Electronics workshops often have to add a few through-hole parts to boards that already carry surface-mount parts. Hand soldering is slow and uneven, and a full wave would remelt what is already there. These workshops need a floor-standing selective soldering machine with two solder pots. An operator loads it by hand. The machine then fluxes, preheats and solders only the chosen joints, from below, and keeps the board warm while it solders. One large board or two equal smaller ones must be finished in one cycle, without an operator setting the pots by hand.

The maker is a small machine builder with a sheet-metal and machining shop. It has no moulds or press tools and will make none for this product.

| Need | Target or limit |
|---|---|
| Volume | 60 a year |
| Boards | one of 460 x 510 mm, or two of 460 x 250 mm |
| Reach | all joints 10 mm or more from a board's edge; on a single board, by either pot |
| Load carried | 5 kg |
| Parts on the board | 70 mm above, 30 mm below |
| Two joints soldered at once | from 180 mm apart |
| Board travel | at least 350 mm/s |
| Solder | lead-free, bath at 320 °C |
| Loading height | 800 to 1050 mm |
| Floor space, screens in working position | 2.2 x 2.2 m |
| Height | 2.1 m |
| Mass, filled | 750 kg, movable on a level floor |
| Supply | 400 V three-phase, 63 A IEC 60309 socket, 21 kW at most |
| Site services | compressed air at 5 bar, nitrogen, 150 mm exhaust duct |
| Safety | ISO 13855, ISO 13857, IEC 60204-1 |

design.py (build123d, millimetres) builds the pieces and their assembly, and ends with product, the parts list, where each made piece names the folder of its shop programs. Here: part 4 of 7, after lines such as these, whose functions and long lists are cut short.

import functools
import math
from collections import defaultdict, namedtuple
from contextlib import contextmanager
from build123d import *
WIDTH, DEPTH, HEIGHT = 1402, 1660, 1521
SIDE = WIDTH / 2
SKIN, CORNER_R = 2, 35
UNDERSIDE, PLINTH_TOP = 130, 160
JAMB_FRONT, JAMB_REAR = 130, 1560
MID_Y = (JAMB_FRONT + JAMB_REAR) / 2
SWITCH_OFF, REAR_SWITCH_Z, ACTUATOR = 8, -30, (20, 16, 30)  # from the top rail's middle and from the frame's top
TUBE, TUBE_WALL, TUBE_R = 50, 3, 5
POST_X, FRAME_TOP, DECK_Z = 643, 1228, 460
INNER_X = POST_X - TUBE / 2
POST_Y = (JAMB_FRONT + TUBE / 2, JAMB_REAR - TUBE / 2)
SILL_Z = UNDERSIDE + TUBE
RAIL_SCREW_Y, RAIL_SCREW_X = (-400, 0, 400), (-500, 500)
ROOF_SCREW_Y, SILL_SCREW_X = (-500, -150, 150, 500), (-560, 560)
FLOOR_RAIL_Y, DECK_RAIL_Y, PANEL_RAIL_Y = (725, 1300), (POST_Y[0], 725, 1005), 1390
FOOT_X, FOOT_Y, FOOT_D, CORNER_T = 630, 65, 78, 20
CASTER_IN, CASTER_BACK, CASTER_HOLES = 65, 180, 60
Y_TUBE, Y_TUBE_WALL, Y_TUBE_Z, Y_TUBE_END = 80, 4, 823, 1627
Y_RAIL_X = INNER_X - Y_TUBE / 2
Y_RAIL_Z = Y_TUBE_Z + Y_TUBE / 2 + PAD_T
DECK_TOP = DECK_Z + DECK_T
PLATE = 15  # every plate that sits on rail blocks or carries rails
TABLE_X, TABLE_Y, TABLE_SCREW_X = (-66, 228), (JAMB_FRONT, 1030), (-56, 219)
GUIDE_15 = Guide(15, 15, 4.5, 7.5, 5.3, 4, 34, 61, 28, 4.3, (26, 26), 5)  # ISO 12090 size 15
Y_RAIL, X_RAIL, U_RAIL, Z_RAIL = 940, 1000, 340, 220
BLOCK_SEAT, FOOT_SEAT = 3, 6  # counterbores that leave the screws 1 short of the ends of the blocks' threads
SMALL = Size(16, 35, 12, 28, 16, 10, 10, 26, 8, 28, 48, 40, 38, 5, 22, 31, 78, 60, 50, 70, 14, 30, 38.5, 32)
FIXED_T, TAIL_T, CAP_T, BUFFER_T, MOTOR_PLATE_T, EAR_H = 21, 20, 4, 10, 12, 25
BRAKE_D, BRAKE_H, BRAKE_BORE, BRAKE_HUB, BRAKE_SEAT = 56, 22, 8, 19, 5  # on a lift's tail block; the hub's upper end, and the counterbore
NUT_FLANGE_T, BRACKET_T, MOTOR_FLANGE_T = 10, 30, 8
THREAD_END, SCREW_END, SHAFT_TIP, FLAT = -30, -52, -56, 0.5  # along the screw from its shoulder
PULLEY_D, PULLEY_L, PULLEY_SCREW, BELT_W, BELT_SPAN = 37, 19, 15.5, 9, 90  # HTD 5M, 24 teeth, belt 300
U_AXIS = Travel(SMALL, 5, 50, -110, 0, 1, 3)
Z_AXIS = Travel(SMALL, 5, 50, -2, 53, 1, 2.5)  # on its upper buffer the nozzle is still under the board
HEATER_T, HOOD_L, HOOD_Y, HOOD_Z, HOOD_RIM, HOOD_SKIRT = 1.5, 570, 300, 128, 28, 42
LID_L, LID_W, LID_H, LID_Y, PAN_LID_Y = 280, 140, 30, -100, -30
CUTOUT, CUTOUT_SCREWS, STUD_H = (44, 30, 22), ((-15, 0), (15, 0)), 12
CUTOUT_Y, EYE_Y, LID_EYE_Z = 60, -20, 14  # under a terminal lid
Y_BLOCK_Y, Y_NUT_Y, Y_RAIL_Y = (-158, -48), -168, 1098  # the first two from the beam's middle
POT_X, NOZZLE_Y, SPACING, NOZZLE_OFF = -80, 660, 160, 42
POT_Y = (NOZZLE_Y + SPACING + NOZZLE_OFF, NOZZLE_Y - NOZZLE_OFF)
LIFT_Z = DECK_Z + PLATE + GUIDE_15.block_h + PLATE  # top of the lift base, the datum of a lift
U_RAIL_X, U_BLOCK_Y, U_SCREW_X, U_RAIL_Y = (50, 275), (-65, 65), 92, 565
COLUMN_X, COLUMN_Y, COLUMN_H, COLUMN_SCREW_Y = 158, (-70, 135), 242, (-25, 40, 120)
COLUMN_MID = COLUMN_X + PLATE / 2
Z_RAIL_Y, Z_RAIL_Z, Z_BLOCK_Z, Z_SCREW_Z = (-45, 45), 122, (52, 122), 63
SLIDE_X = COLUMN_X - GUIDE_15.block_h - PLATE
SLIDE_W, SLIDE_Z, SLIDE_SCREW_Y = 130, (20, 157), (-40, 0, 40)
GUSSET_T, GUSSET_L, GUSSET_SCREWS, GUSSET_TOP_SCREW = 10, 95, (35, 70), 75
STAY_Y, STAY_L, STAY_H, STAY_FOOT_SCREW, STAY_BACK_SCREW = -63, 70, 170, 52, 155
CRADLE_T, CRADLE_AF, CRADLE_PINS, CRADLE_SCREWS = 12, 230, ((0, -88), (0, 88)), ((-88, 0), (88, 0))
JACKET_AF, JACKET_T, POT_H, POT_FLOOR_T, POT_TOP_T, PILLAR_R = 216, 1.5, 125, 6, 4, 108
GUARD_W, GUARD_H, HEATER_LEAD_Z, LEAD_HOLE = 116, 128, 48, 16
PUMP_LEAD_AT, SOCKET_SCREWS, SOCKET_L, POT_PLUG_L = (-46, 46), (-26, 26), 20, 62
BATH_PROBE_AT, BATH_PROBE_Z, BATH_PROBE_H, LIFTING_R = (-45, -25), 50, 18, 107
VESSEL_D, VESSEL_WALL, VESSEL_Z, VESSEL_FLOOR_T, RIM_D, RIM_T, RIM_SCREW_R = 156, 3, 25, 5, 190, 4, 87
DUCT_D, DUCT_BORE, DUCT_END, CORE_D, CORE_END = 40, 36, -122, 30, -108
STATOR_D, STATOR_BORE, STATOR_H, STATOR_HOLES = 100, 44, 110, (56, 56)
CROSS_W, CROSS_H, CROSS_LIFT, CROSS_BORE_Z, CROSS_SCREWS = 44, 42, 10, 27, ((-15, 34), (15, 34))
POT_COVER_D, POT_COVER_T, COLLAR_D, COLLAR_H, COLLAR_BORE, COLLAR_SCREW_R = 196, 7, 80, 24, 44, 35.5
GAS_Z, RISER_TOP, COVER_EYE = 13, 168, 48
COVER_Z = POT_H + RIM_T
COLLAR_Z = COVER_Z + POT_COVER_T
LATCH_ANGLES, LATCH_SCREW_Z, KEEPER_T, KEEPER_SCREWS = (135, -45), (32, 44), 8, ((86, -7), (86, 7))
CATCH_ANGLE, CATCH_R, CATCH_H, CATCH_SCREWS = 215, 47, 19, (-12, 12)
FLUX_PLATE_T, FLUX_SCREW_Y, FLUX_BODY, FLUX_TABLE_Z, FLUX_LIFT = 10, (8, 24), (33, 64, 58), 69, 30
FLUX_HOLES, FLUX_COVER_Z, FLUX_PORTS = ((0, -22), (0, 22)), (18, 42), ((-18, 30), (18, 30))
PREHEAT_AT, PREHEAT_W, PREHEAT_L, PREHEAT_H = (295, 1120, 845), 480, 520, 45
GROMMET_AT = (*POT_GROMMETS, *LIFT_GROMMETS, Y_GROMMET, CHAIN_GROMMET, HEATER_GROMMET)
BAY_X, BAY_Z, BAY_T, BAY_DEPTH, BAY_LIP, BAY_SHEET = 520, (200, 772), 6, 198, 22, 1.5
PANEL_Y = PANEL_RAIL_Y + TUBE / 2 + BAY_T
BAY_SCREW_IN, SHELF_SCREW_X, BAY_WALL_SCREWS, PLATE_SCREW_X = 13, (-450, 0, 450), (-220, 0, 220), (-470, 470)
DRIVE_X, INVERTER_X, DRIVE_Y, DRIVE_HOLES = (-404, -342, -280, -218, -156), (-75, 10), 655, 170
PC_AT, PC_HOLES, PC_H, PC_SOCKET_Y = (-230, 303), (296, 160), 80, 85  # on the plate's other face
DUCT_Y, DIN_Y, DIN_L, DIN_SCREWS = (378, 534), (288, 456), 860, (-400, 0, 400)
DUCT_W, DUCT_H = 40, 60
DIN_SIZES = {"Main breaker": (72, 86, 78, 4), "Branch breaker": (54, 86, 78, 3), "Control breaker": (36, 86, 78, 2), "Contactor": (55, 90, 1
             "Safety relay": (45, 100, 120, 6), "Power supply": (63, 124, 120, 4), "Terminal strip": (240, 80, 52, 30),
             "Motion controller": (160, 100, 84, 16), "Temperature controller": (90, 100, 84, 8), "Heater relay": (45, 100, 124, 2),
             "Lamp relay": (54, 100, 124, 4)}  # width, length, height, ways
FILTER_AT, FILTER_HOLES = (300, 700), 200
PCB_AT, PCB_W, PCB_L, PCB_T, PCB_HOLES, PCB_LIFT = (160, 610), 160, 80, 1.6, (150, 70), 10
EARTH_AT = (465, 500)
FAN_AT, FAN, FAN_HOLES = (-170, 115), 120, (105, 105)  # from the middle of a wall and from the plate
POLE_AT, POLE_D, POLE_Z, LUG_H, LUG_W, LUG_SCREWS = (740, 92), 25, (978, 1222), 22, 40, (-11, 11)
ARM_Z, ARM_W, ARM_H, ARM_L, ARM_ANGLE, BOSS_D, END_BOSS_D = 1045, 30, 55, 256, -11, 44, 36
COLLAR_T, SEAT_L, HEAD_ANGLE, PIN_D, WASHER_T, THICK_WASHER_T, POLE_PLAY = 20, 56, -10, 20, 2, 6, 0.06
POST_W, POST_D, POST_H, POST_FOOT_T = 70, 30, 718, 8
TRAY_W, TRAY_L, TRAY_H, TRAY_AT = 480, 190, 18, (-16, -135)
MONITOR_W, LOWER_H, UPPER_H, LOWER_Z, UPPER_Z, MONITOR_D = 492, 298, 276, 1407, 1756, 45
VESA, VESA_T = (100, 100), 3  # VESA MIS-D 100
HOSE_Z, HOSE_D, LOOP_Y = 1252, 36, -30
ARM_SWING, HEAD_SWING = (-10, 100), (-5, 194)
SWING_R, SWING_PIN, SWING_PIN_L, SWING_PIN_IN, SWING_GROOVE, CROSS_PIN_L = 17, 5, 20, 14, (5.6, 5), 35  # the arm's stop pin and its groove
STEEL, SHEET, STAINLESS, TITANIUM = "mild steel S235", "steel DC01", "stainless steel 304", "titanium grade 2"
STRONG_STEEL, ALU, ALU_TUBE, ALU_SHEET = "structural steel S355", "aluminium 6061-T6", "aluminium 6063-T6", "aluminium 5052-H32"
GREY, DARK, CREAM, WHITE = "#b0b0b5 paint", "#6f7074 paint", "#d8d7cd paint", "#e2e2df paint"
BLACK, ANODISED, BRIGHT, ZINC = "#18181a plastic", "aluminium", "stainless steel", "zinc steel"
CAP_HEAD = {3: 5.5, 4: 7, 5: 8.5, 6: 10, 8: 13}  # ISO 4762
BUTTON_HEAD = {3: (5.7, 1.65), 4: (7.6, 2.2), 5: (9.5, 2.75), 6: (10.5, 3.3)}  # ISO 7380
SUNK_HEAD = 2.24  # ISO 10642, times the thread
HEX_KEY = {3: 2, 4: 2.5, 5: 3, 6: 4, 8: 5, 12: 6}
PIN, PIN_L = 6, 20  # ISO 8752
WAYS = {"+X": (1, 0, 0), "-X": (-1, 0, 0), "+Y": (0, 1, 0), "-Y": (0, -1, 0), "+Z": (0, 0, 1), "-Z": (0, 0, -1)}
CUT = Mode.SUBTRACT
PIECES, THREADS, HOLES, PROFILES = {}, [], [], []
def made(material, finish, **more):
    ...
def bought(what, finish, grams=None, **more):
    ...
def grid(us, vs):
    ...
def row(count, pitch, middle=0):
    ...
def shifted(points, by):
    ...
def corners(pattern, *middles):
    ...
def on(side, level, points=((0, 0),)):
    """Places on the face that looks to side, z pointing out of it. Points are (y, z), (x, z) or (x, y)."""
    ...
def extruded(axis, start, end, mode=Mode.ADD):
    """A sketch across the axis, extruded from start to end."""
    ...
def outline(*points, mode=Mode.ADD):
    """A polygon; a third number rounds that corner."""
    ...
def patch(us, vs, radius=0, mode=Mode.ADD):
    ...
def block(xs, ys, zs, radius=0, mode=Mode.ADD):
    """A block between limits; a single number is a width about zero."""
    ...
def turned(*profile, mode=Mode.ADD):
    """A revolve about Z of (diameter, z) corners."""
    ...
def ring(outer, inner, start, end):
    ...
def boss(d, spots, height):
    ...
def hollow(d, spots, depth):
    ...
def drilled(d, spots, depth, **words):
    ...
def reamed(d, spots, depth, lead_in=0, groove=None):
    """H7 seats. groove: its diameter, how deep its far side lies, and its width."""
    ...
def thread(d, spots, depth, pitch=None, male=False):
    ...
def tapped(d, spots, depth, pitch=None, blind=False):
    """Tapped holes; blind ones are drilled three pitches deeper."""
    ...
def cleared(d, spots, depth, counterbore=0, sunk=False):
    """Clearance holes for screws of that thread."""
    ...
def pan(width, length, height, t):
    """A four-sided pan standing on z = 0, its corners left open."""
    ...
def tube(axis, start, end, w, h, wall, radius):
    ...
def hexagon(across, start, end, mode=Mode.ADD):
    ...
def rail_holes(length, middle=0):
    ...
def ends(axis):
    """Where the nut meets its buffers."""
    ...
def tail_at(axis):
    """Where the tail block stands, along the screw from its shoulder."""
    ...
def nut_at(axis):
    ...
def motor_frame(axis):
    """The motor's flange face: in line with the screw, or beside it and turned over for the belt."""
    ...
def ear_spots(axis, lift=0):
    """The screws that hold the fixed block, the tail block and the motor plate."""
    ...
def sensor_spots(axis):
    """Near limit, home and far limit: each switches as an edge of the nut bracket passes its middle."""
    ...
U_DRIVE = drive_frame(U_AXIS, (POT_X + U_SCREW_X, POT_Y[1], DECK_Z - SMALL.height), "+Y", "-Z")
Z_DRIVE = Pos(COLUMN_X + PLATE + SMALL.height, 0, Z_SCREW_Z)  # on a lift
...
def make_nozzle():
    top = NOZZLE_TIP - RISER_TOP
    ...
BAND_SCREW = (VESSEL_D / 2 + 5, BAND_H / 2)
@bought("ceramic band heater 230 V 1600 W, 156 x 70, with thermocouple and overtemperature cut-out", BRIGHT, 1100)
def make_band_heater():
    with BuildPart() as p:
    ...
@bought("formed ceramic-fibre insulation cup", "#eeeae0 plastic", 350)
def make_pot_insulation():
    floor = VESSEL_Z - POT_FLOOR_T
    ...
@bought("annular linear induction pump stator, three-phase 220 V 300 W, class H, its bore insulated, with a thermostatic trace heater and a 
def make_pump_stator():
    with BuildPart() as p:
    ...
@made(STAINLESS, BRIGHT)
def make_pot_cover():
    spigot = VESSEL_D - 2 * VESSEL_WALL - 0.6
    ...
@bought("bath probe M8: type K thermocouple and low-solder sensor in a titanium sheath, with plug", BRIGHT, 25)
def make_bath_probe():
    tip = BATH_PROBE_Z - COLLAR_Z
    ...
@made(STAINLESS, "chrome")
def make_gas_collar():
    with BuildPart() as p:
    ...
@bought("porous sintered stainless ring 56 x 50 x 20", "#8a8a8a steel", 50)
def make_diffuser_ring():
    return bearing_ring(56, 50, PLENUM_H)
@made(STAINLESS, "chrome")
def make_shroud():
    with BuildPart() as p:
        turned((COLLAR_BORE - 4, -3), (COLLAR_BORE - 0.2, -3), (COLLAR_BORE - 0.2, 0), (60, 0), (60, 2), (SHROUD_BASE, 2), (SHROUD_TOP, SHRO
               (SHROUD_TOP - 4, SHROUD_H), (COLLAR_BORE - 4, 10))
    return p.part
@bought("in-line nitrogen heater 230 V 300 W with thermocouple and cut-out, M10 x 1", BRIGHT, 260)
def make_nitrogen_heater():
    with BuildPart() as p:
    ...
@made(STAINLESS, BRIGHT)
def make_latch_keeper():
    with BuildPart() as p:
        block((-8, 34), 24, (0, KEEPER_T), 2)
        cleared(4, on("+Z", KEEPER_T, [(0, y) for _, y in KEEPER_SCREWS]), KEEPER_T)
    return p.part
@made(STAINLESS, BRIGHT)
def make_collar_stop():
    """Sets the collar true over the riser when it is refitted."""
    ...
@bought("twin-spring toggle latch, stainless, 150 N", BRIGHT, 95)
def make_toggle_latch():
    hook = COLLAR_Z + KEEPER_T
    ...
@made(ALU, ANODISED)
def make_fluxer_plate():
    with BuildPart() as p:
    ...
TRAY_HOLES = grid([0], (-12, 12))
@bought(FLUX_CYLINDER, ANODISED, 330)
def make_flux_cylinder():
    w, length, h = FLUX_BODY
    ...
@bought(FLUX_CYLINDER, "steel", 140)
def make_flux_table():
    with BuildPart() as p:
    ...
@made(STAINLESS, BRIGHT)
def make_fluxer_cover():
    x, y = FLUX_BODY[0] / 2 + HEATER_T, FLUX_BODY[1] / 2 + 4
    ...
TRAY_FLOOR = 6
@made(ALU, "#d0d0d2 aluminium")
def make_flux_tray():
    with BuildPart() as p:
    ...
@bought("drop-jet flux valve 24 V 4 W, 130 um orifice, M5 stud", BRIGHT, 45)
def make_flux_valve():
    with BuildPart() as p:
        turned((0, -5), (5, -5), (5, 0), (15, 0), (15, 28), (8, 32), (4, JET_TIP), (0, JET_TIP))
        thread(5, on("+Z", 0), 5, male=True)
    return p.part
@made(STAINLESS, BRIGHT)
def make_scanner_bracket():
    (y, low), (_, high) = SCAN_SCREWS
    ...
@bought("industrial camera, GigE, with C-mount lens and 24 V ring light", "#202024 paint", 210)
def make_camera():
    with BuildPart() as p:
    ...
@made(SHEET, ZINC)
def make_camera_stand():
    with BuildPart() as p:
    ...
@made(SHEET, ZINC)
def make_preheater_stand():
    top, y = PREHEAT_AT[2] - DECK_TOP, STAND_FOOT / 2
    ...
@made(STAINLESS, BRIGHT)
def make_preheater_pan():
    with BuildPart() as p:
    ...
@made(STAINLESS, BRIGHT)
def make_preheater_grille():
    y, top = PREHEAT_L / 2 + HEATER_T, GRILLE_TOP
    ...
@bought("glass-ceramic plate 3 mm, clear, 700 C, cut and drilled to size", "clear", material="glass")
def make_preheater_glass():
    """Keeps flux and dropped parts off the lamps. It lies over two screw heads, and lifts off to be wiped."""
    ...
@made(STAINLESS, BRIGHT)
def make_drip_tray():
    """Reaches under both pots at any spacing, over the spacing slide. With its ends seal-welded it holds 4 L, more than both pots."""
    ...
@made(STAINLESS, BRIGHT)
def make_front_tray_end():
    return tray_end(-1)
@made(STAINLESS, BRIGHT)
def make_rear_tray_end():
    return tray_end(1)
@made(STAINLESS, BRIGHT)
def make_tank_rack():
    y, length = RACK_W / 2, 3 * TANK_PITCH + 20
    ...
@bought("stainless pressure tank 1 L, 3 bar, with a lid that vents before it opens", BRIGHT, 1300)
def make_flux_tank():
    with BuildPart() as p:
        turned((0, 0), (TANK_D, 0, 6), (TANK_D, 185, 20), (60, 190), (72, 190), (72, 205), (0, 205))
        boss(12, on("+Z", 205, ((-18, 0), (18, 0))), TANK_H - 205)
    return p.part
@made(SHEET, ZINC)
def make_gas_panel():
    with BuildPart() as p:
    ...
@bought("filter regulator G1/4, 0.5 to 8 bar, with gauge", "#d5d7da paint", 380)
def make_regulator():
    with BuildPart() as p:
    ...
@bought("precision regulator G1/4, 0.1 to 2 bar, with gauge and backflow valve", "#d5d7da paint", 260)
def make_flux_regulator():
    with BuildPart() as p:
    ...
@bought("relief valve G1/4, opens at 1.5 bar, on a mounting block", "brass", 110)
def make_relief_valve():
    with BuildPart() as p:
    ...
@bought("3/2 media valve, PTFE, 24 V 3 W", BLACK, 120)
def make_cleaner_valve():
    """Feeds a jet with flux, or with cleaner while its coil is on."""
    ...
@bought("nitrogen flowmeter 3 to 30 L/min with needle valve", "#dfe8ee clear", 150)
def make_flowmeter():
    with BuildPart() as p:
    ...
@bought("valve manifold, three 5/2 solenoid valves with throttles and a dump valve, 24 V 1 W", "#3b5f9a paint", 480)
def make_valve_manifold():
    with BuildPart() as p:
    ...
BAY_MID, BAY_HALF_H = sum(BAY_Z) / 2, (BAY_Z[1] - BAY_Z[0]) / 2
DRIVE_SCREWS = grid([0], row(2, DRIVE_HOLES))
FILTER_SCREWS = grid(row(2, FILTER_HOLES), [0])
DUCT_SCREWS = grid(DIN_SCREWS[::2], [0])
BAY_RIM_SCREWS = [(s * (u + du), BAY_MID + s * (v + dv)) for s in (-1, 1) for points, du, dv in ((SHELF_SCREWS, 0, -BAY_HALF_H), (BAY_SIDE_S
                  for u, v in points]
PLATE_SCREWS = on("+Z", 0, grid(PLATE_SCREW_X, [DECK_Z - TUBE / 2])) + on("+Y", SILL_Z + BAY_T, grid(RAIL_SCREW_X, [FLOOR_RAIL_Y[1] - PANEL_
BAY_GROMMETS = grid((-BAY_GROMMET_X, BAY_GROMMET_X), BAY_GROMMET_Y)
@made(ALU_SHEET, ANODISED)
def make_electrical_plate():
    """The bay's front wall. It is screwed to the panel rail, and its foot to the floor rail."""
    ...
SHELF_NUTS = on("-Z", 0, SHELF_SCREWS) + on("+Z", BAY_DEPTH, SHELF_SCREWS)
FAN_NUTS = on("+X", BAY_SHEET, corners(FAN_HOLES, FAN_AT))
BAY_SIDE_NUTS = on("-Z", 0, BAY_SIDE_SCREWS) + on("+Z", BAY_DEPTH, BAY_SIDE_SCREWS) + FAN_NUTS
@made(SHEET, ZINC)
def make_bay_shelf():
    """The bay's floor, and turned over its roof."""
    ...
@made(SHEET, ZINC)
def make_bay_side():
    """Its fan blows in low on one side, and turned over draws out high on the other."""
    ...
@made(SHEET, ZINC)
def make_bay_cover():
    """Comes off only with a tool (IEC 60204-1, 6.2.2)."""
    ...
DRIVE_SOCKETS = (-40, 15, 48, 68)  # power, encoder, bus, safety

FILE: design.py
def drive_unit(width, height):
    """A book-shaped case on a flat foot, with fins on one side and its terminals on top."""
    with BuildPart() as p:
        block(width, DRIVE_HOLES + 14, (0, 4), 2)
        block(width, DRIVE_HOLES - 20, (4, height), 2)
        with extruded("X", width / 2 - 12, width / 2, CUT), Locations(*grid([0], row(6, 10, 45))):
            Rectangle(DRIVE_HOLES, 6)
        for y, length in zip(DRIVE_SOCKETS, (50, 30, 24, 10)):
            block(16, (y - length / 2, y + length / 2), (height, height + 12))
        cleared(4, on("+Z", 4, DRIVE_SCREWS), 4)
    return p.part


DRIVE_H, INVERTER_H = 160, 140


@bought("servo drive 220 V, to 750 W, 5.5 A (16 A peak), safe stop 1, safe torque off, safe brake output", "#2c2d31 plastic", 1000)
def make_servo_drive():
    return drive_unit(50, DRIVE_H)


@bought("frequency inverter 220 V 400 W for the solder pump, safe torque off", "#4b4e55 plastic", 1100)
def make_pump_inverter():
    return drive_unit(72, INVERTER_H)


PC_SOCKETS = (-100, -68, -52, -20, -4, 12, 84, 100)  # supply, two controllers, three cameras, USB, video


@bought("fanless industrial PC, 24 V 60 W", "#3a3c40 paint", 3800)
def make_computer():
    with BuildPart() as p:
        block(PC_HOLES[0] + 14, PC_HOLES[1] + 30, (0, 3), 4)
        block(PC_HOLES[0] - 20, PC_HOLES[1] + 40, (3, PC_H), 4)
        with extruded("Z", PC_H - 12, PC_H, CUT), Locations(*grid(row(16, 16), [-20])):
            Rectangle(9, PC_HOLES[1] + 10)
        with extruded("Z", PC_H, PC_H + 3), Locations(*grid(PC_SOCKETS, [PC_SOCKET_Y])):
            Rectangle(14, 16)
        cleared(4, on("+Z", 3, corners(PC_HOLES)), 3)
    return p.part


@bought("mains filter, three-phase 400 V 40 A", "steel", 1600)
def make_mains_filter():
    with BuildPart() as p:
        block(FILTER_HOLES + 16, 70, (0, 2), 3)
        block(FILTER_HOLES - 24, 85, (2, 70), 3)
        cleared(4, on("+Z", 2, FILTER_SCREWS), 2)
    return p.part


@bought("mounting rail IEC 60715, 35 x 7.5, 860 long", ZINC, 300)
def make_din_rail():
    with BuildPart() as p:
        with extruded("X", -DIN_L / 2, DIN_L / 2):
            half = [(13.5, 0), (13.5, 6.5), (17.5, 6.5), (17.5, 7.5), (12.5, 7.5), (12.5, 1)]
            outline(*half, *[(-y, z) for y, z in half[::-1]])
        cleared(4, on("+Z", 1, grid(DIN_SCREWS, [0])), 1)
    return p.part


@bought("slotted wiring duct 40 x 60, 860 long", "#8e9196 plastic", 420, material="PVC")
def make_wiring_duct():
    with BuildPart() as p:
        block(DIN_L, DUCT_W, (0, DUCT_H))
        block(DIN_L, DUCT_W - 4, (2, DUCT_H), mode=CUT)
        with extruded("Y", -DUCT_W / 2, DUCT_W / 2, CUT), Locations(*grid(row(28, 30), [40])):
            Rectangle(12, 50)
        cleared(4, on("+Z", 2, DUCT_SCREWS), 2)
    return p.part


def din_unit(width, length, height, ways):
    """A case that clips to the 35 rail, with its terminals in two rows."""
    with BuildPart() as p:
        with extruded("X", -width / 2, width / 2):
            catch = [(16.4, 7.5), (16.4, 22), (17.55, 22), (17.55, 6.5), (16.9, 6.5), (17.9, 4), (19, 4), (19, 22), (21, 22), (21, 4)]
            half = [*catch, (length / 2, 4), (length / 2, height - 18), (22, height - 18), (22, height)]
            outline(*half, *[(-y, z) for y, z in half[::-1]])
        drilled(4, on("+Z", height - 18, grid(row(ways, width / ways), row(2, length - 16))), 6)
    return p.part


@bought("main breaker, four poles, 400 V 40 A, with residual-current trip", "#e4e4e0 plastic", 520)
def make_main_breaker():
    return din_unit(*DIN_SIZES["Main breaker"])


@bought("circuit breaker, three poles, 400 V 16 A", "#e4e4e0 plastic", 330)
def make_branch_breaker():
    return din_unit(*DIN_SIZES["Branch breaker"])


@bought("circuit breaker, two poles, 230 V 6 A", "#e4e4e0 plastic", 220)
def make_control_breaker():
    return din_unit(*DIN_SIZES["Control breaker"])


@bought("contactor, three poles, 400 V 40 A, coil 24 V, mirror contact", "#55585e plastic", 600)
def make_contactor():
    return din_unit(*DIN_SIZES["Contactor"])


@bought("safety relay, two channels, 24 V, 10 ms, manual reset, instant and 0.1 s delayed contacts", "#f0c000 plastic", 220)
def make_safety_relay():
    return din_unit(*DIN_SIZES["Safety relay"])


@bought("power supply 230 V to 24 V 10 A", "#a9adb3 paint", 1000)
def make_power_supply():
    return din_unit(*DIN_SIZES["Power supply"])


@bought("terminal strip, 30 ways with earth terminals, 41 A", "#8e9196 plastic", 520)
def make_terminal_strip():
    return din_unit(*DIN_SIZES["Terminal strip"])


@bought("motion controller, EtherCAT, 8 axes, 32 inputs, 24 outputs, 24 V", "#2c2d31 plastic", 600)
def make_motion_controller():
    return din_unit(*DIN_SIZES["Motion controller"])


@bought("temperature controller, 6 loops, 8 thermocouple and 2 level inputs, 24 V", "#2c2d31 plastic", 350)
def make_temperature_controller():
    return din_unit(*DIN_SIZES["Temperature controller"])


@bought("solid-state relay 400 V 25 A on a heat sink", "#303236 plastic", 420)
def make_heater_relay():
    return din_unit(*DIN_SIZES["Heater relay"])


@bought("solid-state relay, three poles, 400 V 20 A, on a heat sink", "#303236 plastic", 650)
def make_lamp_relay():
    return din_unit(*DIN_SIZES["Lamp relay"])


@bought("axial fan 120 x 25, 24 V 4 W, with guard", BLACK, 180)
def make_fan():
    with BuildPart() as p:
        block(FAN, FAN, (0, 25), 5)
        drilled(FAN - 6, on("+Z", 25), 25)
        boss(42, on("+Z", 0), 25)
        with extruded("Z", 22, 25), PolarLocations(0, 4):
            Rectangle(FAN - 2, 3, rotation=22.5)
            Rectangle(FAN - 2, 3, rotation=67.5)
        for d in (56, 72, 88, 102):
            ring(d + 3, d, 22, 25)
        cleared(4, on("+Z", 25, corners(FAN_HOLES)), 25)
    return p.part


@made("FR4", "green")
def make_output_board():
    """Switches the jets, cleaner valves, lights and fans from the controller's outputs."""
    with BuildPart() as p:
        block(PCB_W, PCB_L, (0, PCB_T))
        drilled(3.2, on("+Z", PCB_T, corners(PCB_HOLES)), PCB_T)
    return p.part


@bought("earth stud M5 with ring lug and nut", "brass", 12)
def make_earth_stud():
    return spacer(5, 10, 16, 6)


@bought("hexagon spacer M3 x 10, male and female", "brass", 2)
def make_board_spacer():
    return spacer(3, 5.5, PCB_LIFT, 5)


# ================================================================ console
POLE_OUT, SEAT_Z = POLE_AT[0] - SIDE, ARM_Z - WASHER_T - COLLAR_T
POLE_PIN_Z = (*LUG_Z, SEAT_Z + COLLAR_T / 2)  # both lugs and the arm's seat are pinned to the pole from behind


@made(ALU, "#77787c paint")
def make_pole_lug():
    with BuildPart() as p:
        with extruded("Z", -LUG_H / 2, LUG_H / 2):
            patch((-POLE_OUT, 0), (-LUG_W / 2, LUG_W / 2))
            Circle(LUG_W / 2)
        reamed(POLE_D, on("+Z", LUG_H / 2), LUG_H, 0.5)
        tapped(6, on("-X", -POLE_OUT, grid(LUG_SCREWS, [0])), 15, blind=True)
        tapped(6, on("+X", LUG_W / 2), 9)
        drilled(PIN, on("+Y", LUG_W / 2), CROSS_PIN_L + 1, blind=True)
    return p.part


@made("steel C45", "chrome")
def make_pole():
    with BuildPart() as p:
        boss(POLE_D - POLE_PLAY, on("+Z", 0), POLE_Z[1] - POLE_Z[0])
        drilled(PIN, on("+Y", POLE_D / 2, [(0, z - POLE_Z[0]) for z in POLE_PIN_Z]), POLE_D)
    return p.part


@made(ALU, "#77787c paint")
def make_pole_collar():
    with BuildPart() as p:
        turned((POLE_D, 0), (LUG_W - 1, 0), (LUG_W, 0.5), (LUG_W, COLLAR_T - 0.5), (LUG_W - 1, COLLAR_T), (POLE_D, COLLAR_T))
        tapped(6, on("+X", LUG_W / 2, [(0, COLLAR_T / 2)]), 9)
    return p.part


@made(ALU, "#77787c paint")
def make_arm_seat():
    half = LUG_W / 2
    with BuildPart() as p:
        with extruded("Y", -half, half):
            outline((-half, 0), (SEAT_L - 14, 0), (SEAT_L, COLLAR_T - 2), (SEAT_L, COLLAR_T), (-half, COLLAR_T))
        reamed(POLE_D, on("+Z", COLLAR_T), COLLAR_T)
        drilled(PIN, on("+Y", half, [(0, COLLAR_T / 2)]), CROSS_PIN_L + 1, blind=True)
        drilled(SWING_PIN, on("+Z", COLLAR_T, [(SWING_R, 0)]), SWING_PIN_IN + 2, blind=True)
    return p.part


@bought("nylon friction washer 25.5 x 40 x 2, with a locating notch", "white plastic", material="PA6")
def make_arm_washer():
    with BuildPart() as p:
        ring(40, POLE_D + 0.5, 0, WASHER_T)
        block((SWING_R - SWING_GROOVE[0] / 2, 25), SWING_GROOVE[0], (0, WASHER_T), mode=CUT)
    return p.part


@bought("nylon friction washer 25.5 x 40 x 2", "white plastic", material="PA6")
def make_collar_washer():
    return bearing_ring(40, POLE_D + 0.5, WASHER_T)


@bought("nylon friction washer 20.5 x 36 x 2", "white plastic", material="PA6")
def make_head_washer():
    return bearing_ring(36, PIN_D + 0.5, WASHER_T)


@bought("thick washer DIN 7349, 13 x 30 x 6", ZINC, 26)
def make_thick_washer():
    return bearing_ring(30, 13, THICK_WASHER_T)


@bought("ISO7040 M12", ZINC)
def make_head_nut():
    with BuildPart() as p:
        hexagon(18, 0, 10.8)
        turned((0, 10.8), (16.9, 10.8), (14.4, 14.4), (0, 14.4))
        hollow(12, on("+Z", 14.4), 14.4)
    return p.part


@made(ALU, WHITE)
def make_console_arm():
    """The ends of the groove under its boss stop on the pin in the seat."""
    width, depth = SWING_GROOVE
    play = math.degrees((width - SWING_PIN) / 2 / SWING_R)
    groove = Edge.make_circle(SWING_R, start_angle=play - ARM_ANGLE - ARM_SWING[1], end_angle=-play - ARM_ANGLE - ARM_SWING[0])
    with BuildPart() as p:
        with extruded("Z", 0, ARM_H) as plan:
            patch((0, ARM_L), (-ARM_W / 2, ARM_W / 2))
            Circle(BOSS_D / 2)
            with Locations((ARM_L, 0)):
                Circle(END_BOSS_D / 2)
            fillet([v for v in plan.vertices() if abs(abs(v.Y) - ARM_W / 2) < 0.01], 10)
        with extruded("Z", 0, depth, CUT):
            SlotArc(groove, width)
        reamed(POLE_D, on("+Z", ARM_H), ARM_H, 0.5)
        drilled(30.5, on("-Z", 0, [(ARM_L, 0)]), THICK_WASHER_T)
        reamed(PIN_D, on("+Z", ARM_H, [(ARM_L, 0)]), ARM_H, 0.5)
    return p.part


@made(STRONG_STEEL, WHITE)
def make_head_pin():
    low = THICK_WASHER_T - WASHER_T - ARM_H + 0.5
    with BuildPart() as p:
        turned((0, low - 23), (10, low - 23), (12, low - 22), (12, low - 3), (9.4, low - 3), (9.4, low), (PIN_D - 1, low), (PIN_D - POLE_PLAY, low + 0.5), (PIN_D - POLE_PLAY, POST_FOOT_T), (0, POST_FOOT_T))
        thread(12, on("+Z", low - 3), 20, male=True)
    return p.part


@made(STRONG_STEEL, WHITE)
def make_post_foot():
    with BuildPart() as p:
        with extruded("Z", 0, POST_FOOT_T):
            outline((-54, 21, 5), (-54, -40), (-90, -170, 8), (60, -170, 8), (54, -40), (54, 21, 5))
            with Locations((0, LOOP_Y)):
                SlotOverall(64, 14, mode=CUT)
        drilled(PIN_D + 0.2, on("+Z", POST_FOOT_T), POST_FOOT_T)
    return p.part


@made(STEEL, WHITE)
def make_monitor_post():
    with BuildPart() as p:
        tube("Z", 0, POST_H, POST_W, POST_D, 2, 4)
    return p.part


@made(STEEL, WHITE)
def make_vesa_plate():
    with BuildPart() as p:
        with extruded("Y", -VESA_T, 0):
            RectangleRounded(VESA[0] + 20, VESA[1] + 20, 8)
        cleared(4, on("+Y", 0, corners(VESA)), VESA_T)
    return p.part


@made(SHEET, "#cfcfcf paint")
def make_keyboard_tray():
    with BuildPart() as p:
        pan(TRAY_W, TRAY_L, TRAY_H, SKIN)
    return p.part


PANEL_T = 14
LOWER_BEZEL, UPPER_BEZEL = (4, 4, 19), (16, 16, 20)  # sides, top, chin


def screen_limits(height, bezel):
    return (bezel[0] - MONITOR_W / 2, MONITOR_W / 2 - bezel[0]), (bezel[2] - height / 2, height / 2 - bezel[1])


def monitor(height, bezel):
    with BuildPart() as p:
        with extruded("Y", -MONITOR_D, PANEL_T - MONITOR_D):
            RectangleRounded(MONITOR_W, height, 3)
        with BuildSketch(Plane.XZ.offset(MONITOR_D - PANEL_T)):
            RectangleRounded(MONITOR_W - 90, height - 60, 20)
        with BuildSketch(Plane.XZ):
            RectangleRounded(MONITOR_W - 190, height - 120, 20)
        loft()
        with extruded("Y", -MONITOR_D, 3 - MONITOR_D, CUT):
            patch(*screen_limits(height, bezel))
        boss(4, on("-Y", -MONITOR_D, grid(row(4, 20, 180), [9 - height / 2])), 0.8)
        tapped(4, on("+Y", 0, corners(VESA)), 10)
    return p.part


def screen(height, bezel):
    with BuildPart() as p, extruded("Y", 1.5 - MONITOR_D, 3 - MONITOR_D):
        patch(*screen_limits(height, bezel))
    return p.part


LOWER_MONITOR, UPPER_MONITOR = "monitor 21.5 inch, 230 V 20 W, VESA 100", "monitor 20 inch, 230 V 18 W, VESA 100"


@bought(LOWER_MONITOR, "#3c3d42 plastic", 2300)
def make_lower_monitor():
    return monitor(LOWER_H, LOWER_BEZEL)


@bought(LOWER_MONITOR, "#1a1b1f plastic", 300)
def make_lower_screen():
    return screen(LOWER_H, LOWER_BEZEL)


@bought(UPPER_MONITOR, "#3c3d42 plastic", 2100)
def make_upper_monitor():
    return monitor(UPPER_H, UPPER_BEZEL)


@bought(UPPER_MONITOR, "#111614 plastic", 280)
def make_upper_screen():
    return screen(UPPER_H, UPPER_BEZEL)


@bought("compact USB keyboard", "#1d1d20 plastic", 420)
def make_keyboard():
    with BuildPart() as p:
        with extruded("X", -148, 148):
            outline((-64, 0), (64, 0), (64, 26, 3), (-64, 16, 3))
        for k, y in enumerate(row(6, 19)):
            with extruded("Z", 14, 24 + 1.5 * k), Locations(*grid(row(15, 19), [y])):
                Rectangle(15, 15)
    return p.part


PAD_H = 3


@bought("mouse pad 160 x 170", "#222226 rubber", 50, material="rubber")
def make_mouse_pad():
    with BuildPart() as p:
        block(160, 170, (0, PAD_H), 8)
    return p.part


@bought("USB mouse", "#1d1d20 plastic", 85)
def make_mouse():
    with BuildPart() as p:
        for z, w, length in ((0, 29, 53), (12, 32, 56), (26, 28, 48), (36, 17, 30), (39, 7, 13)):
            with BuildSketch(Plane.XY.offset(z)):
                Ellipse(w, length)
        loft()
    return p.part


# ================================================================ screws: the head bears on z = 0, the shank points to -Z
@functools.cache
def make_cap_screw(d, length):
    with BuildPart() as p:
        turned((0, -length), (d, -length), (d, 0), (CAP_HEAD[d], 0), (CAP_HEAD[d], d), (0, d))
        hexagon(HEX_KEY[d] + 0.5, d / 2, d, CUT)
    return p.part


@functools.cache
def make_button_screw(d, length):
    head, height = BUTTON_HEAD[d]
    with BuildPart() as p:
        turned((0, -length), (d, -length), (d, 0), (head, 0), (0.85 * head, 0.55 * height), (0.45 * head, height), (0, height))
        hexagon(HEX_KEY[d], height / 2, height, CUT)
    return p.part


@functools.cache
def make_sunk_screw(d, length):
    with BuildPart() as p:
        turned((0, -length), (d, -length), (d, (1 - SUNK_HEAD) * d / 2), (SUNK_HEAD * d, 0), (0, 0))
        hexagon(HEX_KEY[d], -0.4 * d, 0, CUT)
    return p.part


@functools.cache
def make_set_screw(d, length):
    with BuildPart() as p:
        turned((0, -length), (0.75 * d, -length), (d, 0.125 * d - length), (d, 0), (0, 0))
        hexagon(d / 2, -0.4 * d, 0, CUT)
    return p.part


# ================================================================ assembly: where each copy goes, on which body, and in what order
# Set screws, pivot pins and all screws of the drives, guides, lifts and carrier go in with threadlocker.
STANDARDS = {"Cap": "ISO4762", "Button": "ISO7380", "Sunk": "ISO10642", "Set": "ISO4026"}
HERE, OVER = Location(), Rot(180, 0, 0)
places, bodies, benches = defaultdict(list), {"frame": []}, [[]]
joins, joints, stops, couples, drives, slings, cables, studs = [], [], [], [], [], [], [], {}

class Station:
    """A place in the machine, and the body that what is put there moves with."""

    def __init__(self, at=HERE, body="frame"):
        self.at, self.body = at, body

    def __mul__(self, shift):
        return Station(self.at * shift, self.body)

    def of(self, body):
        return Station(self.at, body)

    def __call__(self, *xyz):
        return self.body, (self.at * Pos(*xyz)).position

    def point(self, *xyz):
        return [round(v, 3) for v in (self.at * Pos(*xyz)).position]

    def way(self, way):
        return [round(v, 6) for v in (self.at * Pos(*WAYS.get(way, way))).position - self.at.position]

    def way_in(self, way, travel, words):
        return words if "path" in words else {"from": self.way(way), "travel": travel, **words}

    def put(self, name, *spots, way="+Z", travel=100, together=False, **words):
        """Sets copies down from way; together puts them in with the step before."""
        copies = []
        for spot in spots or [HERE]:
            places[name].append(self.at * spot)
            copies.append(f"{name}-{len(places[name])}")
        bodies.setdefault(self.body, []).extend(copies)
        if together:
            benches[-1][-1]["put"] += copies
        else:
            benches[-1].append({"put": list(copies), **self.way_in(way, travel, words)})
        return copies if len(copies) > 1 else copies[0]

    def insert(self, name, spots, travel, **words):
        """Puts each copy in along its own axis."""
        by_way = defaultdict(list)
        for spot in spots:
            by_way[tuple(round(v, 6) for v in (spot * Pos(0, 0, 1)).position - spot.position)].append(spot)
        done = [self.put(name, *group, way=way, travel=travel, **words) for way, group in by_way.items()]
        return [copy for step in done for copy in ([step] if isinstance(step, str) else step)]

    def screw(self, kind, d, length, spots, reach=4, **words):
        name = f"{kind} screw M{d}x{length}"
        PIECES[name] = {"bought": f"{STANDARDS[kind]} M{d}x{length}", "finish": BRIGHT}
        return self.insert(name, spots, length + reach, **words)

    def clinch(self, sheet, d, holes, t):
        """Presses nuts into the far side of a sheet."""
        join("press", sheet, *self.insert(f"M{d} clinch nut", behind(holes, t), 10))

    def put_with_nuts(self, name, d, holes, t, way="+Z", travel=100):
        with self.aside(f"{name.lower()} {len(places[name]) + 1}", way, travel):
            sheet = self.put(name)
            self.clinch(sheet, d, holes, t)
        return sheet

    def rivet(self, d, holes):
        """Sets a rivet nut in each hole; holes are (tube, place)."""
        for (host, _), nut in zip(holes, self.insert(f"M{d} rivet nut", [spot for _, spot in holes], 20)):
            join("crimp", host, nut)

    def earth(self, name, sheet, spots):
        join("weld", sheet, *self.insert("Weld stud", spots, 15))
        studs[name] = self * spots[0] * Pos(0, 0, STUD_H)

    @contextmanager
    def aside(self, name, way="+Z", travel=300, **words):
        """What is put inside is built on the bench, and then brought in as one."""
        benches.append([])
        yield
        steps = benches.pop()
        benches[-1] += [{"group": name, "steps": steps}, {"put": ["@" + name], **self.way_in(way, travel, words)}]

    def joint(self, name, kind, moves, axis, limits=None, at=(0, 0, 0), **words):
        joints.append({"name": name, "type": kind, "on": self.body, "moves": moves, "at": self.point(*at), "axis": self.way(axis), **({"range": list(limits)} if limits else {}), **words})


def join(how, first, *others):
    joins.extend([first, other, how] for other in others)


def lifted(spots, height):
    return [spot * Pos(0, 0, height) for spot in spots]


def behind(spots, t):
    return [spot * Pos(0, 0, -t) * OVER for spot in spots]


def stop(joint, at, *between):
    stops.append({"joint": joint, "at": at, "between": list(between)})


floor = Station()
deck = floor * Pos(0, 0, DECK_TOP)
bay = floor * Location(Plane((0, PANEL_Y, 0), x_dir=(-1, 0, 0), z_dir=(0, 1, 0)))
pc = bay * Pos(*PC_AT, -BAY_T) * Rot(0, 180, 0)
SIDES = (-1, 1)


def build_frame():
    posts = {(s, y): floor.put("Post", Pos(s * POST_X, y, UNDERSIDE) * Rot(0, 0, 180 * (y > MID_Y))) for s in SIDES for y in POST_Y}
    low, deck, top = UNDERSIDE + TUBE / 2, DECK_Z - TUBE / 2, FRAME_TOP - TUBE / 2
    rails = {}
    for s in SIDES:
        for name, z in (("Side rail", low), ("Side rail", deck), ("Top rail", top)):
            rails[s, z] = floor.put(name, Pos(s * POST_X, MID_Y, z) * Rot(0, 0, 90 - 90 * s), way=(s, 0, 0))
            join("weld", rails[s, z], *[posts[s, y] for y in POST_Y])
    crossing = [("Cross rail", y, low) for y in POST_Y + FLOOR_RAIL_Y] + [("Deck rail", y, deck) for y in DECK_RAIL_Y]
    for name, y, z in crossing + [("Panel rail", PANEL_RAIL_Y, deck), ("Cross rail", POST_Y[0], top)]:
        rails[y, z] = floor.put(name, Pos(0, y, z))
        join("weld", rails[y, z], *[posts[s, y] if y in POST_Y else rails[s, z] for s in SIDES])
    for s in SIDES:
        prop = floor.put("Beam prop", Pos(s * Y_RAIL_X, DECK_RAIL_Y[2], DECK_Z))
        join("weld", prop, rails[DECK_RAIL_Y[2], deck])
        beam = floor.put("Y beam", Pos(s * Y_RAIL_X, JAMB_FRONT, Y_TUBE_Z), way=(-s, 0, 0))
        join("weld", beam, prop, *[posts[s, y] for y in POST_Y], floor.put("Rail pad", Pos(s * Y_RAIL_X, Y_RAIL_Y, Y_RAIL_Z)))
        if s < 0:
            join("weld", beam, floor.put("Screw bed", BED_AT, way="+X"))
    plates = []
    for s in SIDES:
        for end, y, turn in ((0, FOOT_Y, 0), (1, DEPTH - FOOT_Y, 180)):
            plate = Pos(s * FOOT_X, y, UNDERSIDE - CORNER_T / 2) * Rot(turn, 0, 0) * Rot(0, 0 if s > 0 else 180, 0)
            join("weld", floor.put("Corner plate", plate, way="-Z"), rails[s, low], rails[POST_Y[end], low])
            plates.append(plate)
    floor.earth("frame", rails[FLOOR_RAIL_Y[1], low], on("+Z", SILL_Z, [(-INNER_X + 30, FLOOR_RAIL_Y[1])]))
    seats = [(s, z, [(s * POST_X, MID_Y + y) for y in RAIL_SCREW_Y]) for s, z in grid(SIDES, [low])]
    seats += [(y, z, grid(RAIL_SCREW_X, [y])) for y, z in ((FLOOR_RAIL_Y[1], low), (PANEL_RAIL_Y, deck))]
    seats += [(y, low, grid(SILL_SCREW_X, [y])) for y in POST_Y + FLOOR_RAIL_Y]
    seats += [(y, deck, grid(RAIL_SCREW_X + TABLE_SCREW_X, [y])) for y in DECK_RAIL_Y]
    floor.rivet(6, [(rails[at, z], spot) for at, z, points in seats for spot in on("+Z", z + TUBE / 2, points)])
    floor.rivet(6, [(rails[PANEL_RAIL_Y, deck], spot) for spot in on("+Y", PANEL_RAIL_Y + TUBE / 2, grid(PLATE_SCREW_X, [deck]))])
    floor.rivet(4, [(rails[s, top], spot) for s in SIDES for spot in on("-Z", top - TUBE / 2, shifted(SWITCH_SCREWS, (s * (POST_X + SWITCH_OFF), MID_Y)))])
    floor.put("Floor sheet", Pos(0, 0, SILL_Z), way="+Y", travel=1500)
    floor.screw("Button", 6, 16, on("+Z", SILL_Z + BAY_SHEET, FLOOR_SCREWS))
    for plate in plates:
        caster = floor * Pos((plate * Pos(-CASTER_IN, CASTER_BACK, 0)).position) * Pos(0, 0, -CORNER_T / 2)
        caster.put("Caster", way="-Z")
        caster.screw("Cap", 8, 20, on("-Z", -4, corners((CASTER_HOLES, CASTER_HOLES))))
    floor.put("Plinth", Pos(0, 0, UNDERSIDE), way="-Y")
    floor.screw("Button", 6, 10, on("+Z", UNDERSIDE + SKIN, PLINTH_SCREWS))
    feet = [Pos(plate.position.X, plate.position.Y, 0) for plate in plates]
    floor.put("Foot", *feet, way="-Z", travel=50)
    floor.put("Foot nut", *[foot * Pos(0, 0, UNDERSIDE + SKIN * (foot.position.Y < MID_Y)) for foot in feet], travel=30)


def build_guides(station, letter, guide, length, blocks, body):
    """One rail with its two blocks; the rail lies along Y of the station."""
    station.put(f"{letter} rail")
    station.screw("Cap", guide.screw, 16, on("+Z", guide.h - guide.sink_depth, grid([0], rail_holes(length))))
    for y in sorted(blocks):
        station.of(body).put(f"{letter} block", Pos(0, y, 0), way="+Y", travel=length / 2 - y + guide.block_l)


def build_drive(station, letter, axis, name, carried, reach_turn, rating):
    """A ball screw with its bearings, motor and sensors. carried is the body that the nut moves."""
    s, tail = axis.size, tail_at(axis)
    size = "Small" if s is SMALL else "Large"
    spindle = station.of(f"{name} screw")
    nut = (station * Pos(0, 0, nut_at(axis))).of(carried)
    with station.aside(f"{name} screw set", "+X", 120):
        shaft = spindle.put(f"{letter} ball screw")
        ball_nut_copy = nut.put(f"{letter} ball nut", together=True)
        nut.put(f"{size} nut bracket", Pos(0, 0, NUT_FLANGE_T) * Rot(0, 0, reach_turn), travel=tail + 30 - nut_at(axis))
        nut.screw("Cap", s.bolt, 20, on("-Z", 0, nut_holes(s)))
        near = station.put(f"{size} buffer", Pos(0, 0, CAP_T), way="-Z")
        join("glue", near, station.put(f"{size} bearing cap", way="-Z"))
        station.put(f"{size} pair outer", Pos(0, 0, -s.pair), way="-Z")
        spindle.put(f"{size} pair inner", Pos(0, 0, -s.pair), together=True)
        station.put(f"{size} fixed block", Pos(0, 0, -FIXED_T), way="-Z")
        station.screw("Cap", 4, 25, on("-Z", -FIXED_T, cap_holes(s)))
        spindle.put(f"{size} lock nut", Pos(0, 0, -s.pair) * OVER, way="-Z", travel=50)
        far = station.put(f"{size} buffer", Pos(0, 0, tail - BUFFER_T))
        tail_block_copy = station.put(f"{size} tail block", Pos(0, 0, tail))
        join("glue", far, tail_block_copy)
        station.put(f"{size} tail outer", Pos(0, 0, tail + TAIL_BEARING_AT), travel=40)
        join("press", shaft, spindle.put(f"{size} tail inner", Pos(0, 0, tail + TAIL_BEARING_AT), together=True))
        join("snap", tail_block_copy, station.put(f"{size} circlip", Pos(0, 0, tail + circlip_at(s)), travel=40))
        if axis is Z_AXIS:
            brake = station * Pos(0, 0, tail + TAIL_T)
            brake.put("Screw brake", travel=40)
            join("press", shaft, brake.of(spindle.body).put("Brake hub", together=True))
            brake.screw("Cap", 4, 25, on("+Z", BRAKE_H - BRAKE_SEAT, cap_holes(s)))
            spindle.put("Screw key", Pos(0, 0, SCREW_END), way="-X", travel=15)
            driven = spindle.put("Screw pulley", Pos(0, 0, SCREW_END), way="-Z", travel=30)
            spindle.screw("Set", 4, 8, on("+X", s.end / 2 - FLAT + 8, [(0, SCREW_END + PULLEY_SCREW)]))
        else:
            hub = spindle.put(f"{size} coupling", way="-Z", travel=30)
            spindle.screw("Cap", s.bolt - 1, 12, hub_screws(s)[:1])
    block_screws, plate_screws = ear_spots(axis, EAR_H)
    station.screw("Cap", 6, 35, block_screws, 80)
    motor = station * motor_frame(axis)
    turning = motor.of(f"{name} rotor" if axis is Z_AXIS else spindle.body)

    def fit_motor():
        case = motor.put(f"{letter} motor", way="-Z", travel=45)
        rotor = turning.put(f"{letter} rotor", together=True)
        motor.screw("Cap", s.bolt, 20, on("-Z", -MOTOR_FLANGE_T, motor_holes(s)))
        return [case, rotor]

    if axis is Z_AXIS:
        with station.aside(f"{name} motor set", "+X"):
            motor.put(f"{size} motor plate")
            unit = fit_motor()
            driver = (station * Pos(0, BELT_SPAN, SCREW_END)).of(turning.body)
            driver.put("Motor key", way="-X", travel=15)
            wheel = driver.put("Motor pulley", way="-Z", travel=30)
            driver.screw("Set", 4, 8, on("+X", s.shaft / 2 - FLAT + 8, [(0, PULLEY_SCREW)]))
        # The belt goes on while the motor plate is loose and stands 5 nearer; the plate is then drawn out and screwed down.
        belt = station.put("Lift belt", Pos(0, 0, SCREW_END + 1.5), in_place="wound")
        station.screw("Cap", 6, 35, plate_screws, 80)
        station.joint(turning.body, "hinge", turning.body, "+Z", at=(0, BELT_SPAN, 0))
        couples.append({"follows": turning.body, "drive": spindle.body, "between": [wheel, driven], "belt": belt})
    else:
        motor.put(f"{size} motor plate", way="+X")
        station.screw("Cap", 6, 35, plate_screws, 80)
        unit = fit_motor()
        spindle.screw("Cap", s.bolt - 1, 12, hub_screws(s)[1:])
        join("clamp", hub, shaft, unit[1])
    station.insert("Limit sensor", sensor_spots(axis), 130)
    station.screw("Cap", 3, 35, lifted(sensor_spots(axis), SENSOR_H), 100)
    station.joint(name, "slide", carried, "+Z", ends(axis), at=(0, 0, nut_at(axis)))
    station.joint(spindle.body, "hinge", spindle.body, "+Z")
    couples.insert(0, {"follows": spindle.body, "drive": name, "ratio": -360 / axis.lead, "between": [shaft, ball_nut_copy], "unit": True})
    for end, buffer in zip(ends(axis), (near, far)):
        stop(name, end, ball_nut_copy, buffer)
    torque, speed = rating
    force = round(0.85 * 2000 * math.pi * torque / axis.lead)  # 85% through screw and belt
    drives.append({"joint": name, "by": unit, "rated": force, "peak": 3 * force, "speed": speed, "brake": axis is Z_AXIS})


def build_electrics():
    """The bay is built and wired on the bench, and slides in from the rear; the field leads are landed before its cover goes on."""
    with floor.aside("electrical bay", path=[[0, 0, 5], [0, 450, 0]]):
        bay.put("Electrical plate")
        for turn in (0, 180):
            middle = bay * Pos(0, BAY_MID, 0) * Rot(0, 0, turn)
            (middle * Pos(0, -BAY_HALF_H, 0)).put_with_nuts("Bay shelf", 4, SHELF_NUTS, BAY_SHEET)
        for turn in (0, 180):
            side = bay * Pos(0, BAY_MID, 0) * Rot(0, 0, turn) * Pos(-BAY_X, 0, 0)
            with side.aside(f"bay side {turn // 180 + 1}", "-X", 100):
                side.clinch(side.put("Bay side"), 4, BAY_SIDE_NUTS, BAY_SHEET)
                side.insert("Fan", on("+X", BAY_SHEET, [FAN_AT]), 30)
                side.screw("Cap", 4, 30, lifted(FAN_NUTS, 25))
        bay.screw("Cap", 4, 12, on("-Z", -BAY_T, BAY_RIM_SCREWS))
        bay.put("Deck grommet", *[Pos(*at) for at in BAY_GROMMETS], travel=20)
        for y in DIN_Y:
            bay.put("Din rail", Pos(0, y, 0))
        bay.screw("Button", 4, 6, on("+Z", 1, grid(DIN_SCREWS, DIN_Y)))
        bay.put("Wiring duct", *[Pos(0, y, 0) for y in DUCT_Y])
        bay.screw("Button", 4, 8, on("+Z", 2, grid(DIN_SCREWS[::2], DUCT_Y)))
        for name, xs in (("Servo drive", DRIVE_X), ("Pump inverter", INVERTER_X)):
            bay.put(name, *[Pos(x, DRIVE_Y, 0) for x in xs], travel=220)
            bay.screw("Cap", 4, 10, on("+Z", 4, [point for x in xs for point in shifted(DRIVE_SCREWS, (x, DRIVE_Y))]))
        pc.put("Computer")
        pc.screw("Cap", 4, 8, on("+Z", 3, corners(PC_HOLES)))
        bay.put("Mains filter", Pos(*FILTER_AT))
        bay.screw("Button", 4, 8, on("+Z", 2, shifted(FILTER_SCREWS, FILTER_AT)))
        bay.insert("Board spacer", on("+Z", 0, corners(PCB_HOLES, PCB_AT)), 20)
        bay.put("Output board", Pos(*PCB_AT, PCB_LIFT))
        bay.screw("Button", 3, 6, on("+Z", PCB_LIFT + PCB_T, corners(PCB_HOLES, PCB_AT)))
        bay.insert("Earth stud", on("+Z", 0, [EARTH_AT]), 20)
        for k, units in enumerate(DIN_ROWS):
            for name, x in units:
                join("snap", f"Din rail-{k + 1}", bay.put(name, Pos(x, DIN_Y[k], 0)))
    bay.screw("Cap", 6, 20, PLATE_SCREWS)


def close_bay():
    bay.put("Bay cover", Pos(0, 0, BAY_DEPTH))
    bay.screw("Button", 4, 6, on("+Z", BAY_DEPTH + BAY_SHEET, BAY_RIM_SCREWS))


DIN_ROWS = ([("Main breaker", -390), *[("Branch breaker", x) for x in row(5, 56, -210)], ("Control breaker", -48), *[("Contactor", x) for x in row(4, 58, 90)],
             ("Safety relay", 235), ("Safety relay", 283), ("Power supply", 350)],
            [("Motion controller", -345), ("Temperature controller", -215), *[("Heater relay", x) for x in row(4, 52, -62)],
             ("Lamp relay", 72), ("Lamp relay", 132), ("Terminal strip", 300)])


def build_deck():
    table = floor * TABLE_AT
    with floor.aside("process plate"):
        table.put("Process plate")
        for x in U_RAIL_X:
            build_guides(table * Pos(x, U_RAIL_Y - POT_Y[1], 0), "U", GUIDE_15, U_RAIL, [POT_Y[1] - U_RAIL_Y + y for y in U_BLOCK_Y], "spacing saddle")
            riser = table * Pos(x, POT_Y[0] - POT_Y[1], 0)
            riser.put("Lift riser")
            riser.screw("Cap", 6, 30, on("+Z", GUIDE_15.block_h - 8, grid([0], RISER_SCREW_Y)))
        build_drive(floor * U_DRIVE, "U", U_AXIS, "U", "spacing saddle", 0, (0.64, 50))
    floor.screw("Cap", 6, 30, on("+Z", DECK_Z + PLATE, TABLE_SCREWS))
    floor.put("Deck", Pos(0, MID_Y, DECK_Z), way="+Y", travel=1500)
    deck.screw("Cap", 6, 20, on("+Z", 0, DECK_SCREWS))
    deck.put("Deck grommet", *[Pos(*at) for at in GROMMET_AT], travel=20)


def build_pot(pot, k):
    nozzle = pot * Pos(0, NOZZLE_OFF, 0)
    with pot.aside(f"pot {k}", travel=200):
        base = pot.put("Pot floor")
        turns = (0, 180)
        jackets = [(pot * Rot(0, 0, turn) * Pos(0, 0, POT_FLOOR_T)).put_with_nuts("Pot jacket", 3, JACKET_NUT_HOLES, JACKET_T) for turn in turns]
        join("weld", base, *jackets, *[pot.put("Pump guard", Rot(0, 0, turn), way="-Z") for turn in turns])
        lead_side = pot * Rot(0, 0, turns[2 - k])
        lead_side.earth(f"pot {k}", jackets[k - 1], on("-X", -JACKET_AF / 2, [(0, HEATER_LEAD_Z + 30)]))
        connector = lead_side * on("-X", -JACKET_AF / 2, [(0, HEATER_LEAD_Z)])[0]
        connector.put("Pot socket", travel=30)
        connector.put("Pot plug", together=True)
        connector.screw("Cap", 3, 8, on("+Z", 4, grid(SOCKET_SCREWS, [0])))
        join("rests", lead_side.put("Lead bush", Pos(*PUMP_LEAD_AT, POT_FLOOR_T), travel=130), base)
        pot.insert("Pot pillar", on("+Z", POT_FLOOR_T, PILLARS), 130)
        pot.put("Pump stator", way="-Z", travel=140)
        pot.screw("Sunk", 5, 12, on("+Z", POT_FLOOR_T, corners(STATOR_HOLES)))
        pot.put("Pot insulation", Pos(0, 0, POT_FLOOR_T), travel=130)
        with pot.aside(f"vessel {k}", travel=260):
            bottom = pot.put("Vessel floor", Pos(0, 0, VESSEL_Z))
            join("weld", pot.put("Pump duct", way="-Z"), bottom, pot.put("Duct cap", Pos(0, 0, DUCT_END), way="-Z"))
            join("weld", bottom, pot.put("Crossover seat", Pos(0, 0, CROSS_Z)))
            wall = pot.put("Vessel wall", Pos(0, 0, CROSS_Z))
            join("weld", wall, bottom, pot.put("Vessel rim", Pos(0, 0, POT_H)))
            pot.put("Pot top", Pos(0, 0, POT_H - POT_TOP_T), way="-Z", travel=260)
            pot.screw("Sunk", 4, 8, on("+Z", COVER_Z, RIM_SCREWS))
            band = pot * Pos(0, 0, CROSS_Z + 5)
            join("clamp", wall, band.put("Band heater", way="-Z", travel=240))
            band.screw("Cap", 4, 20, on("+Y", 12, [BAND_SCREW]))
        pot.screw("Button", 4, 10, on("+Z", POT_H, PILLARS))
        with pot.aside(f"pump insert {k}", travel=250):
            pot.put("Crossover block", Pos(0, 0, CROSS_Z))
            pot.put("Pump core", way="-Z", travel=20)
            pot.insert("Crossover plug", on("+Y", CROSS_END, [(0, CROSS_Z + CROSS_BORE_Z)]), 15)
            nozzle.put("Riser", Pos(0, 0, CROSS_Z + CROSS_H))
        pot.insert("Crossover screw", on("+Z", CROSS_Z + CROSS_H, CROSS_SCREWS), 110)
        nozzle.put("Nozzle", Pos(0, 0, RISER_TOP), travel=20)
        with pot.aside(f"pot cover {k}", travel=150):
            pot.put("Pot cover", Pos(0, 0, COVER_Z))
            pot.insert("Bath probe", on("+Z", COLLAR_Z, [BATH_PROBE_AT]), 100)
            nozzle.put("Diffuser ring", Pos(0, 0, COLLAR_Z))
            collar = nozzle.put("Gas collar", Pos(0, 0, COLLAR_Z))
            nozzle.screw("Sunk", 4, 16, on("-Z", COVER_Z - 2, COLLAR_SCREWS))
            nozzle.insert("Nitrogen heater", on("-Y", -COLLAR_D / 2, [(0, COLLAR_Z + GAS_Z)]), 20)
            (pot * CATCH_AT).put("Collar stop", Pos(0, 0, COLLAR_Z))
            (pot * CATCH_AT).screw("Cap", 3, 25, on("+Z", COLLAR_Z + CATCH_H, grid([0], CATCH_SCREWS)))
            for angle in LATCH_ANGLES:
                (pot * Rot(0, 0, angle)).put("Latch keeper", Pos(KEEPER_SCREWS[0][0], 0, COLLAR_Z))
                (pot * Rot(0, 0, angle)).screw("Cap", 4, 14, on("+Z", COLLAR_Z + KEEPER_T, KEEPER_SCREWS))
        for angle in LATCH_ANGLES:
            (pot * Rot(0, 0, angle)).put("Toggle latch", Pos(JACKET_AF / 2, 0, 0), way="+X", travel=40)
            pot.screw("Button", 3, 5, lifted(latch_spots(angle), 2))
        join("rests", nozzle.put("Shroud", Pos(0, 0, COLLAR_Z + COLLAR_H), travel=50), collar)


def build_lift(k):
    """Lift 1 stands at the rear; lift 2 rides on the spacing slide. The nozzles face each other."""
    lift = Station(Pos(POT_X, POT_Y[k - 1], LIFT_Z), ("frame", "spacing saddle")[k - 1])
    slide, turn = lift.of(f"lift {k}"), Rot(0, 0, (180, 0)[k - 1])
    with lift.aside(f"lift {k}", travel=150):
        lift.put("Lift base")
        lift.put("Lift column", Pos(COLUMN_X, 0, 0))
        lift.screw("Cap", 8, 30, on("-Z", -PLATE, BASE_COLUMN_HOLES))
        lift.put("Column stay", Pos(COLUMN_X + PLATE, STAY_Y, 0))
        lift.screw("Cap", 6, 30, on("-Z", -PLATE, BASE_STAY_HOLE))
        lift.screw("Cap", 6, 20, on("-X", COLUMN_X + 6.5, [(STAY_Y, STAY_BACK_SCREW)]))
        for y in Z_RAIL_Y:
            guide = lift * Location(Plane((COLUMN_X, y, Z_RAIL_Z), x_dir=(0, 1, 0), z_dir=(-1, 0, 0))) * Rot(0, 0, 180)
            build_guides(guide, "Z", GUIDE_15, Z_RAIL, [z - Z_RAIL_Z for z in Z_BLOCK_Z], slide.body)
        build_drive(lift * Z_DRIVE, "Z", Z_AXIS, f"Z{k}", slide.body, 0, (1.27, 100))
        slide.put("Lift slide", Pos(SLIDE_X, 0, 0), way="-X")
        slide.screw("Cap", 4, 16, on("-X", SLIDE_X + BLOCK_SEAT, SLIDE_BLOCK_HOLES))
        slide.screw("Cap", 6, 30, on("-X", SLIDE_X, SLIDE_NUT_HOLES))
    lift.screw("Cap", 4, 16, on("+Z", -BLOCK_SEAT, BASE_BLOCK_HOLES))
    if k == 2:
        lift.screw("Cap", 6, 30, on("+Z", 0, BASE_NUT_HOLES))
    seat = slide * Pos(0, 0, SLIDE_Z[1] + CRADLE_T)
    gussets = [slide * Pos(SLIDE_X + PLATE, side * (SLIDE_W + GUSSET_T) / 2, SLIDE_Z[1]) for side in SIDES]
    with seat.aside(f"cradle {k}", travel=200):
        join("press", seat.put("Cradle"), *seat.put("Spring pin", *[Pos(*at, POT_FLOOR_T - 1 - PIN_L) for at in CRADLE_PINS], travel=30))
        for gusset in gussets:
            gusset.put("Cradle gusset", way="-Z")
        seat.screw("Cap", 5, 16, on("+Z", -5.5, CRADLE_GUSSET_HOLES))
        build_pot(seat * turn, k)
        seat.screw("Cap", 5, 16, on("-Z", CRADLE_SEAT - CRADLE_T, CRADLE_SCREWS))
    seat.screw("Cap", 6, 25, on("+Z", 0, CRADLE_SLIDE_HOLES))
    for gusset, side, way in zip(gussets, SIDES, ("-Y", "+Y")):
        gusset.screw("Cap", 5, 20, on(way, side * GUSSET_T / 2, GUSSET_HOLES))
    shelf = lift * Pos(COLUMN_MID, 0, COLUMN_H) * turn
    fluxer = shelf * Pos(0, NOZZLE_OFF, FLUX_PLATE_T) * turn
    jet = fluxer.of(f"fluxer {k}")
    with lift.aside(f"fluxer {k}", travel=60):
        shelf.put("Fluxer plate")
        unit = [fluxer.put("Flux cylinder"), jet.put("Flux table", together=True)]
        fluxer.screw("Sunk", 4, 16, on("-Z", -FLUX_PLATE_T, FLUX_HOLES))
        fluxer.put("Fluxer cover", way="+X")
        fluxer.screw("Button", 4, 8, on("+X", FLUX_BODY[0] / 2 + HEATER_T, grid([0], FLUX_COVER_Z)))
        jet.put("Flux tray", Pos(0, 0, FLUX_TABLE_Z))
        jet.screw("Button", 4, 12, on("+Z", FLUX_TABLE_Z + TRAY_FLOOR, TRAY_HOLES))
        jet.put("Flux valve", Pos(0, 0, FLUX_TABLE_Z + TRAY_FLOOR), travel=20)
    shelf.screw("Cap", 5, 20, on("+Z", FLUX_PLATE_T, [(0, -y) for y in FLUX_SCREW_Y]))
    fluxer.joint(f"flux {k}", "slide", jet.body, "+Z", (0, FLUX_LIFT))
    drives.append({"joint": f"flux {k}", "by": unit, "rated": 80, "peak": 100, "speed": 100})
    for end in (0, FLUX_LIFT):
        stop(f"flux {k}", end, *unit)
    return lift, seat * turn, fluxer


def build_lamp_entry(name, lid, reflector, bush):
    """Cut-out, bush and earth stud on the outer face of a reflector, and the lid over them; that face is z = 0 of the station."""
    lid.clinch(reflector, 3, on("+Z", 0, LID_SCREWS), HEATER_T)
    lid.earth(name, reflector, on("+Z", 0, [(-55, CUTOUT_Y)]))
    join("rests", *lid.insert("Lead bush", on(*bush, [(0, EYE_Y)]), 15), reflector)
    lid.put("Lamp cutout", Pos(0, CUTOUT_Y), travel=30)
    lid.screw("Button", 4, 8, on("-Z", -HEATER_T, shifted(CUTOUT_SCREWS, (0, CUTOUT_Y))))
    with lid.aside(f"{name} lid", travel=50):
        lid.put("Terminal lid")
        lid.insert("Pot grommet", LID_EYE, 15)
    lid.screw("Button", 3, 5, on("+Z", HEATER_T, LID_SCREWS))


preheater = floor * Pos(*PREHEAT_AT)
pan_lid = preheater * Pos(0, PAN_LID_Y, 0) * Rot(0, 180, 0)
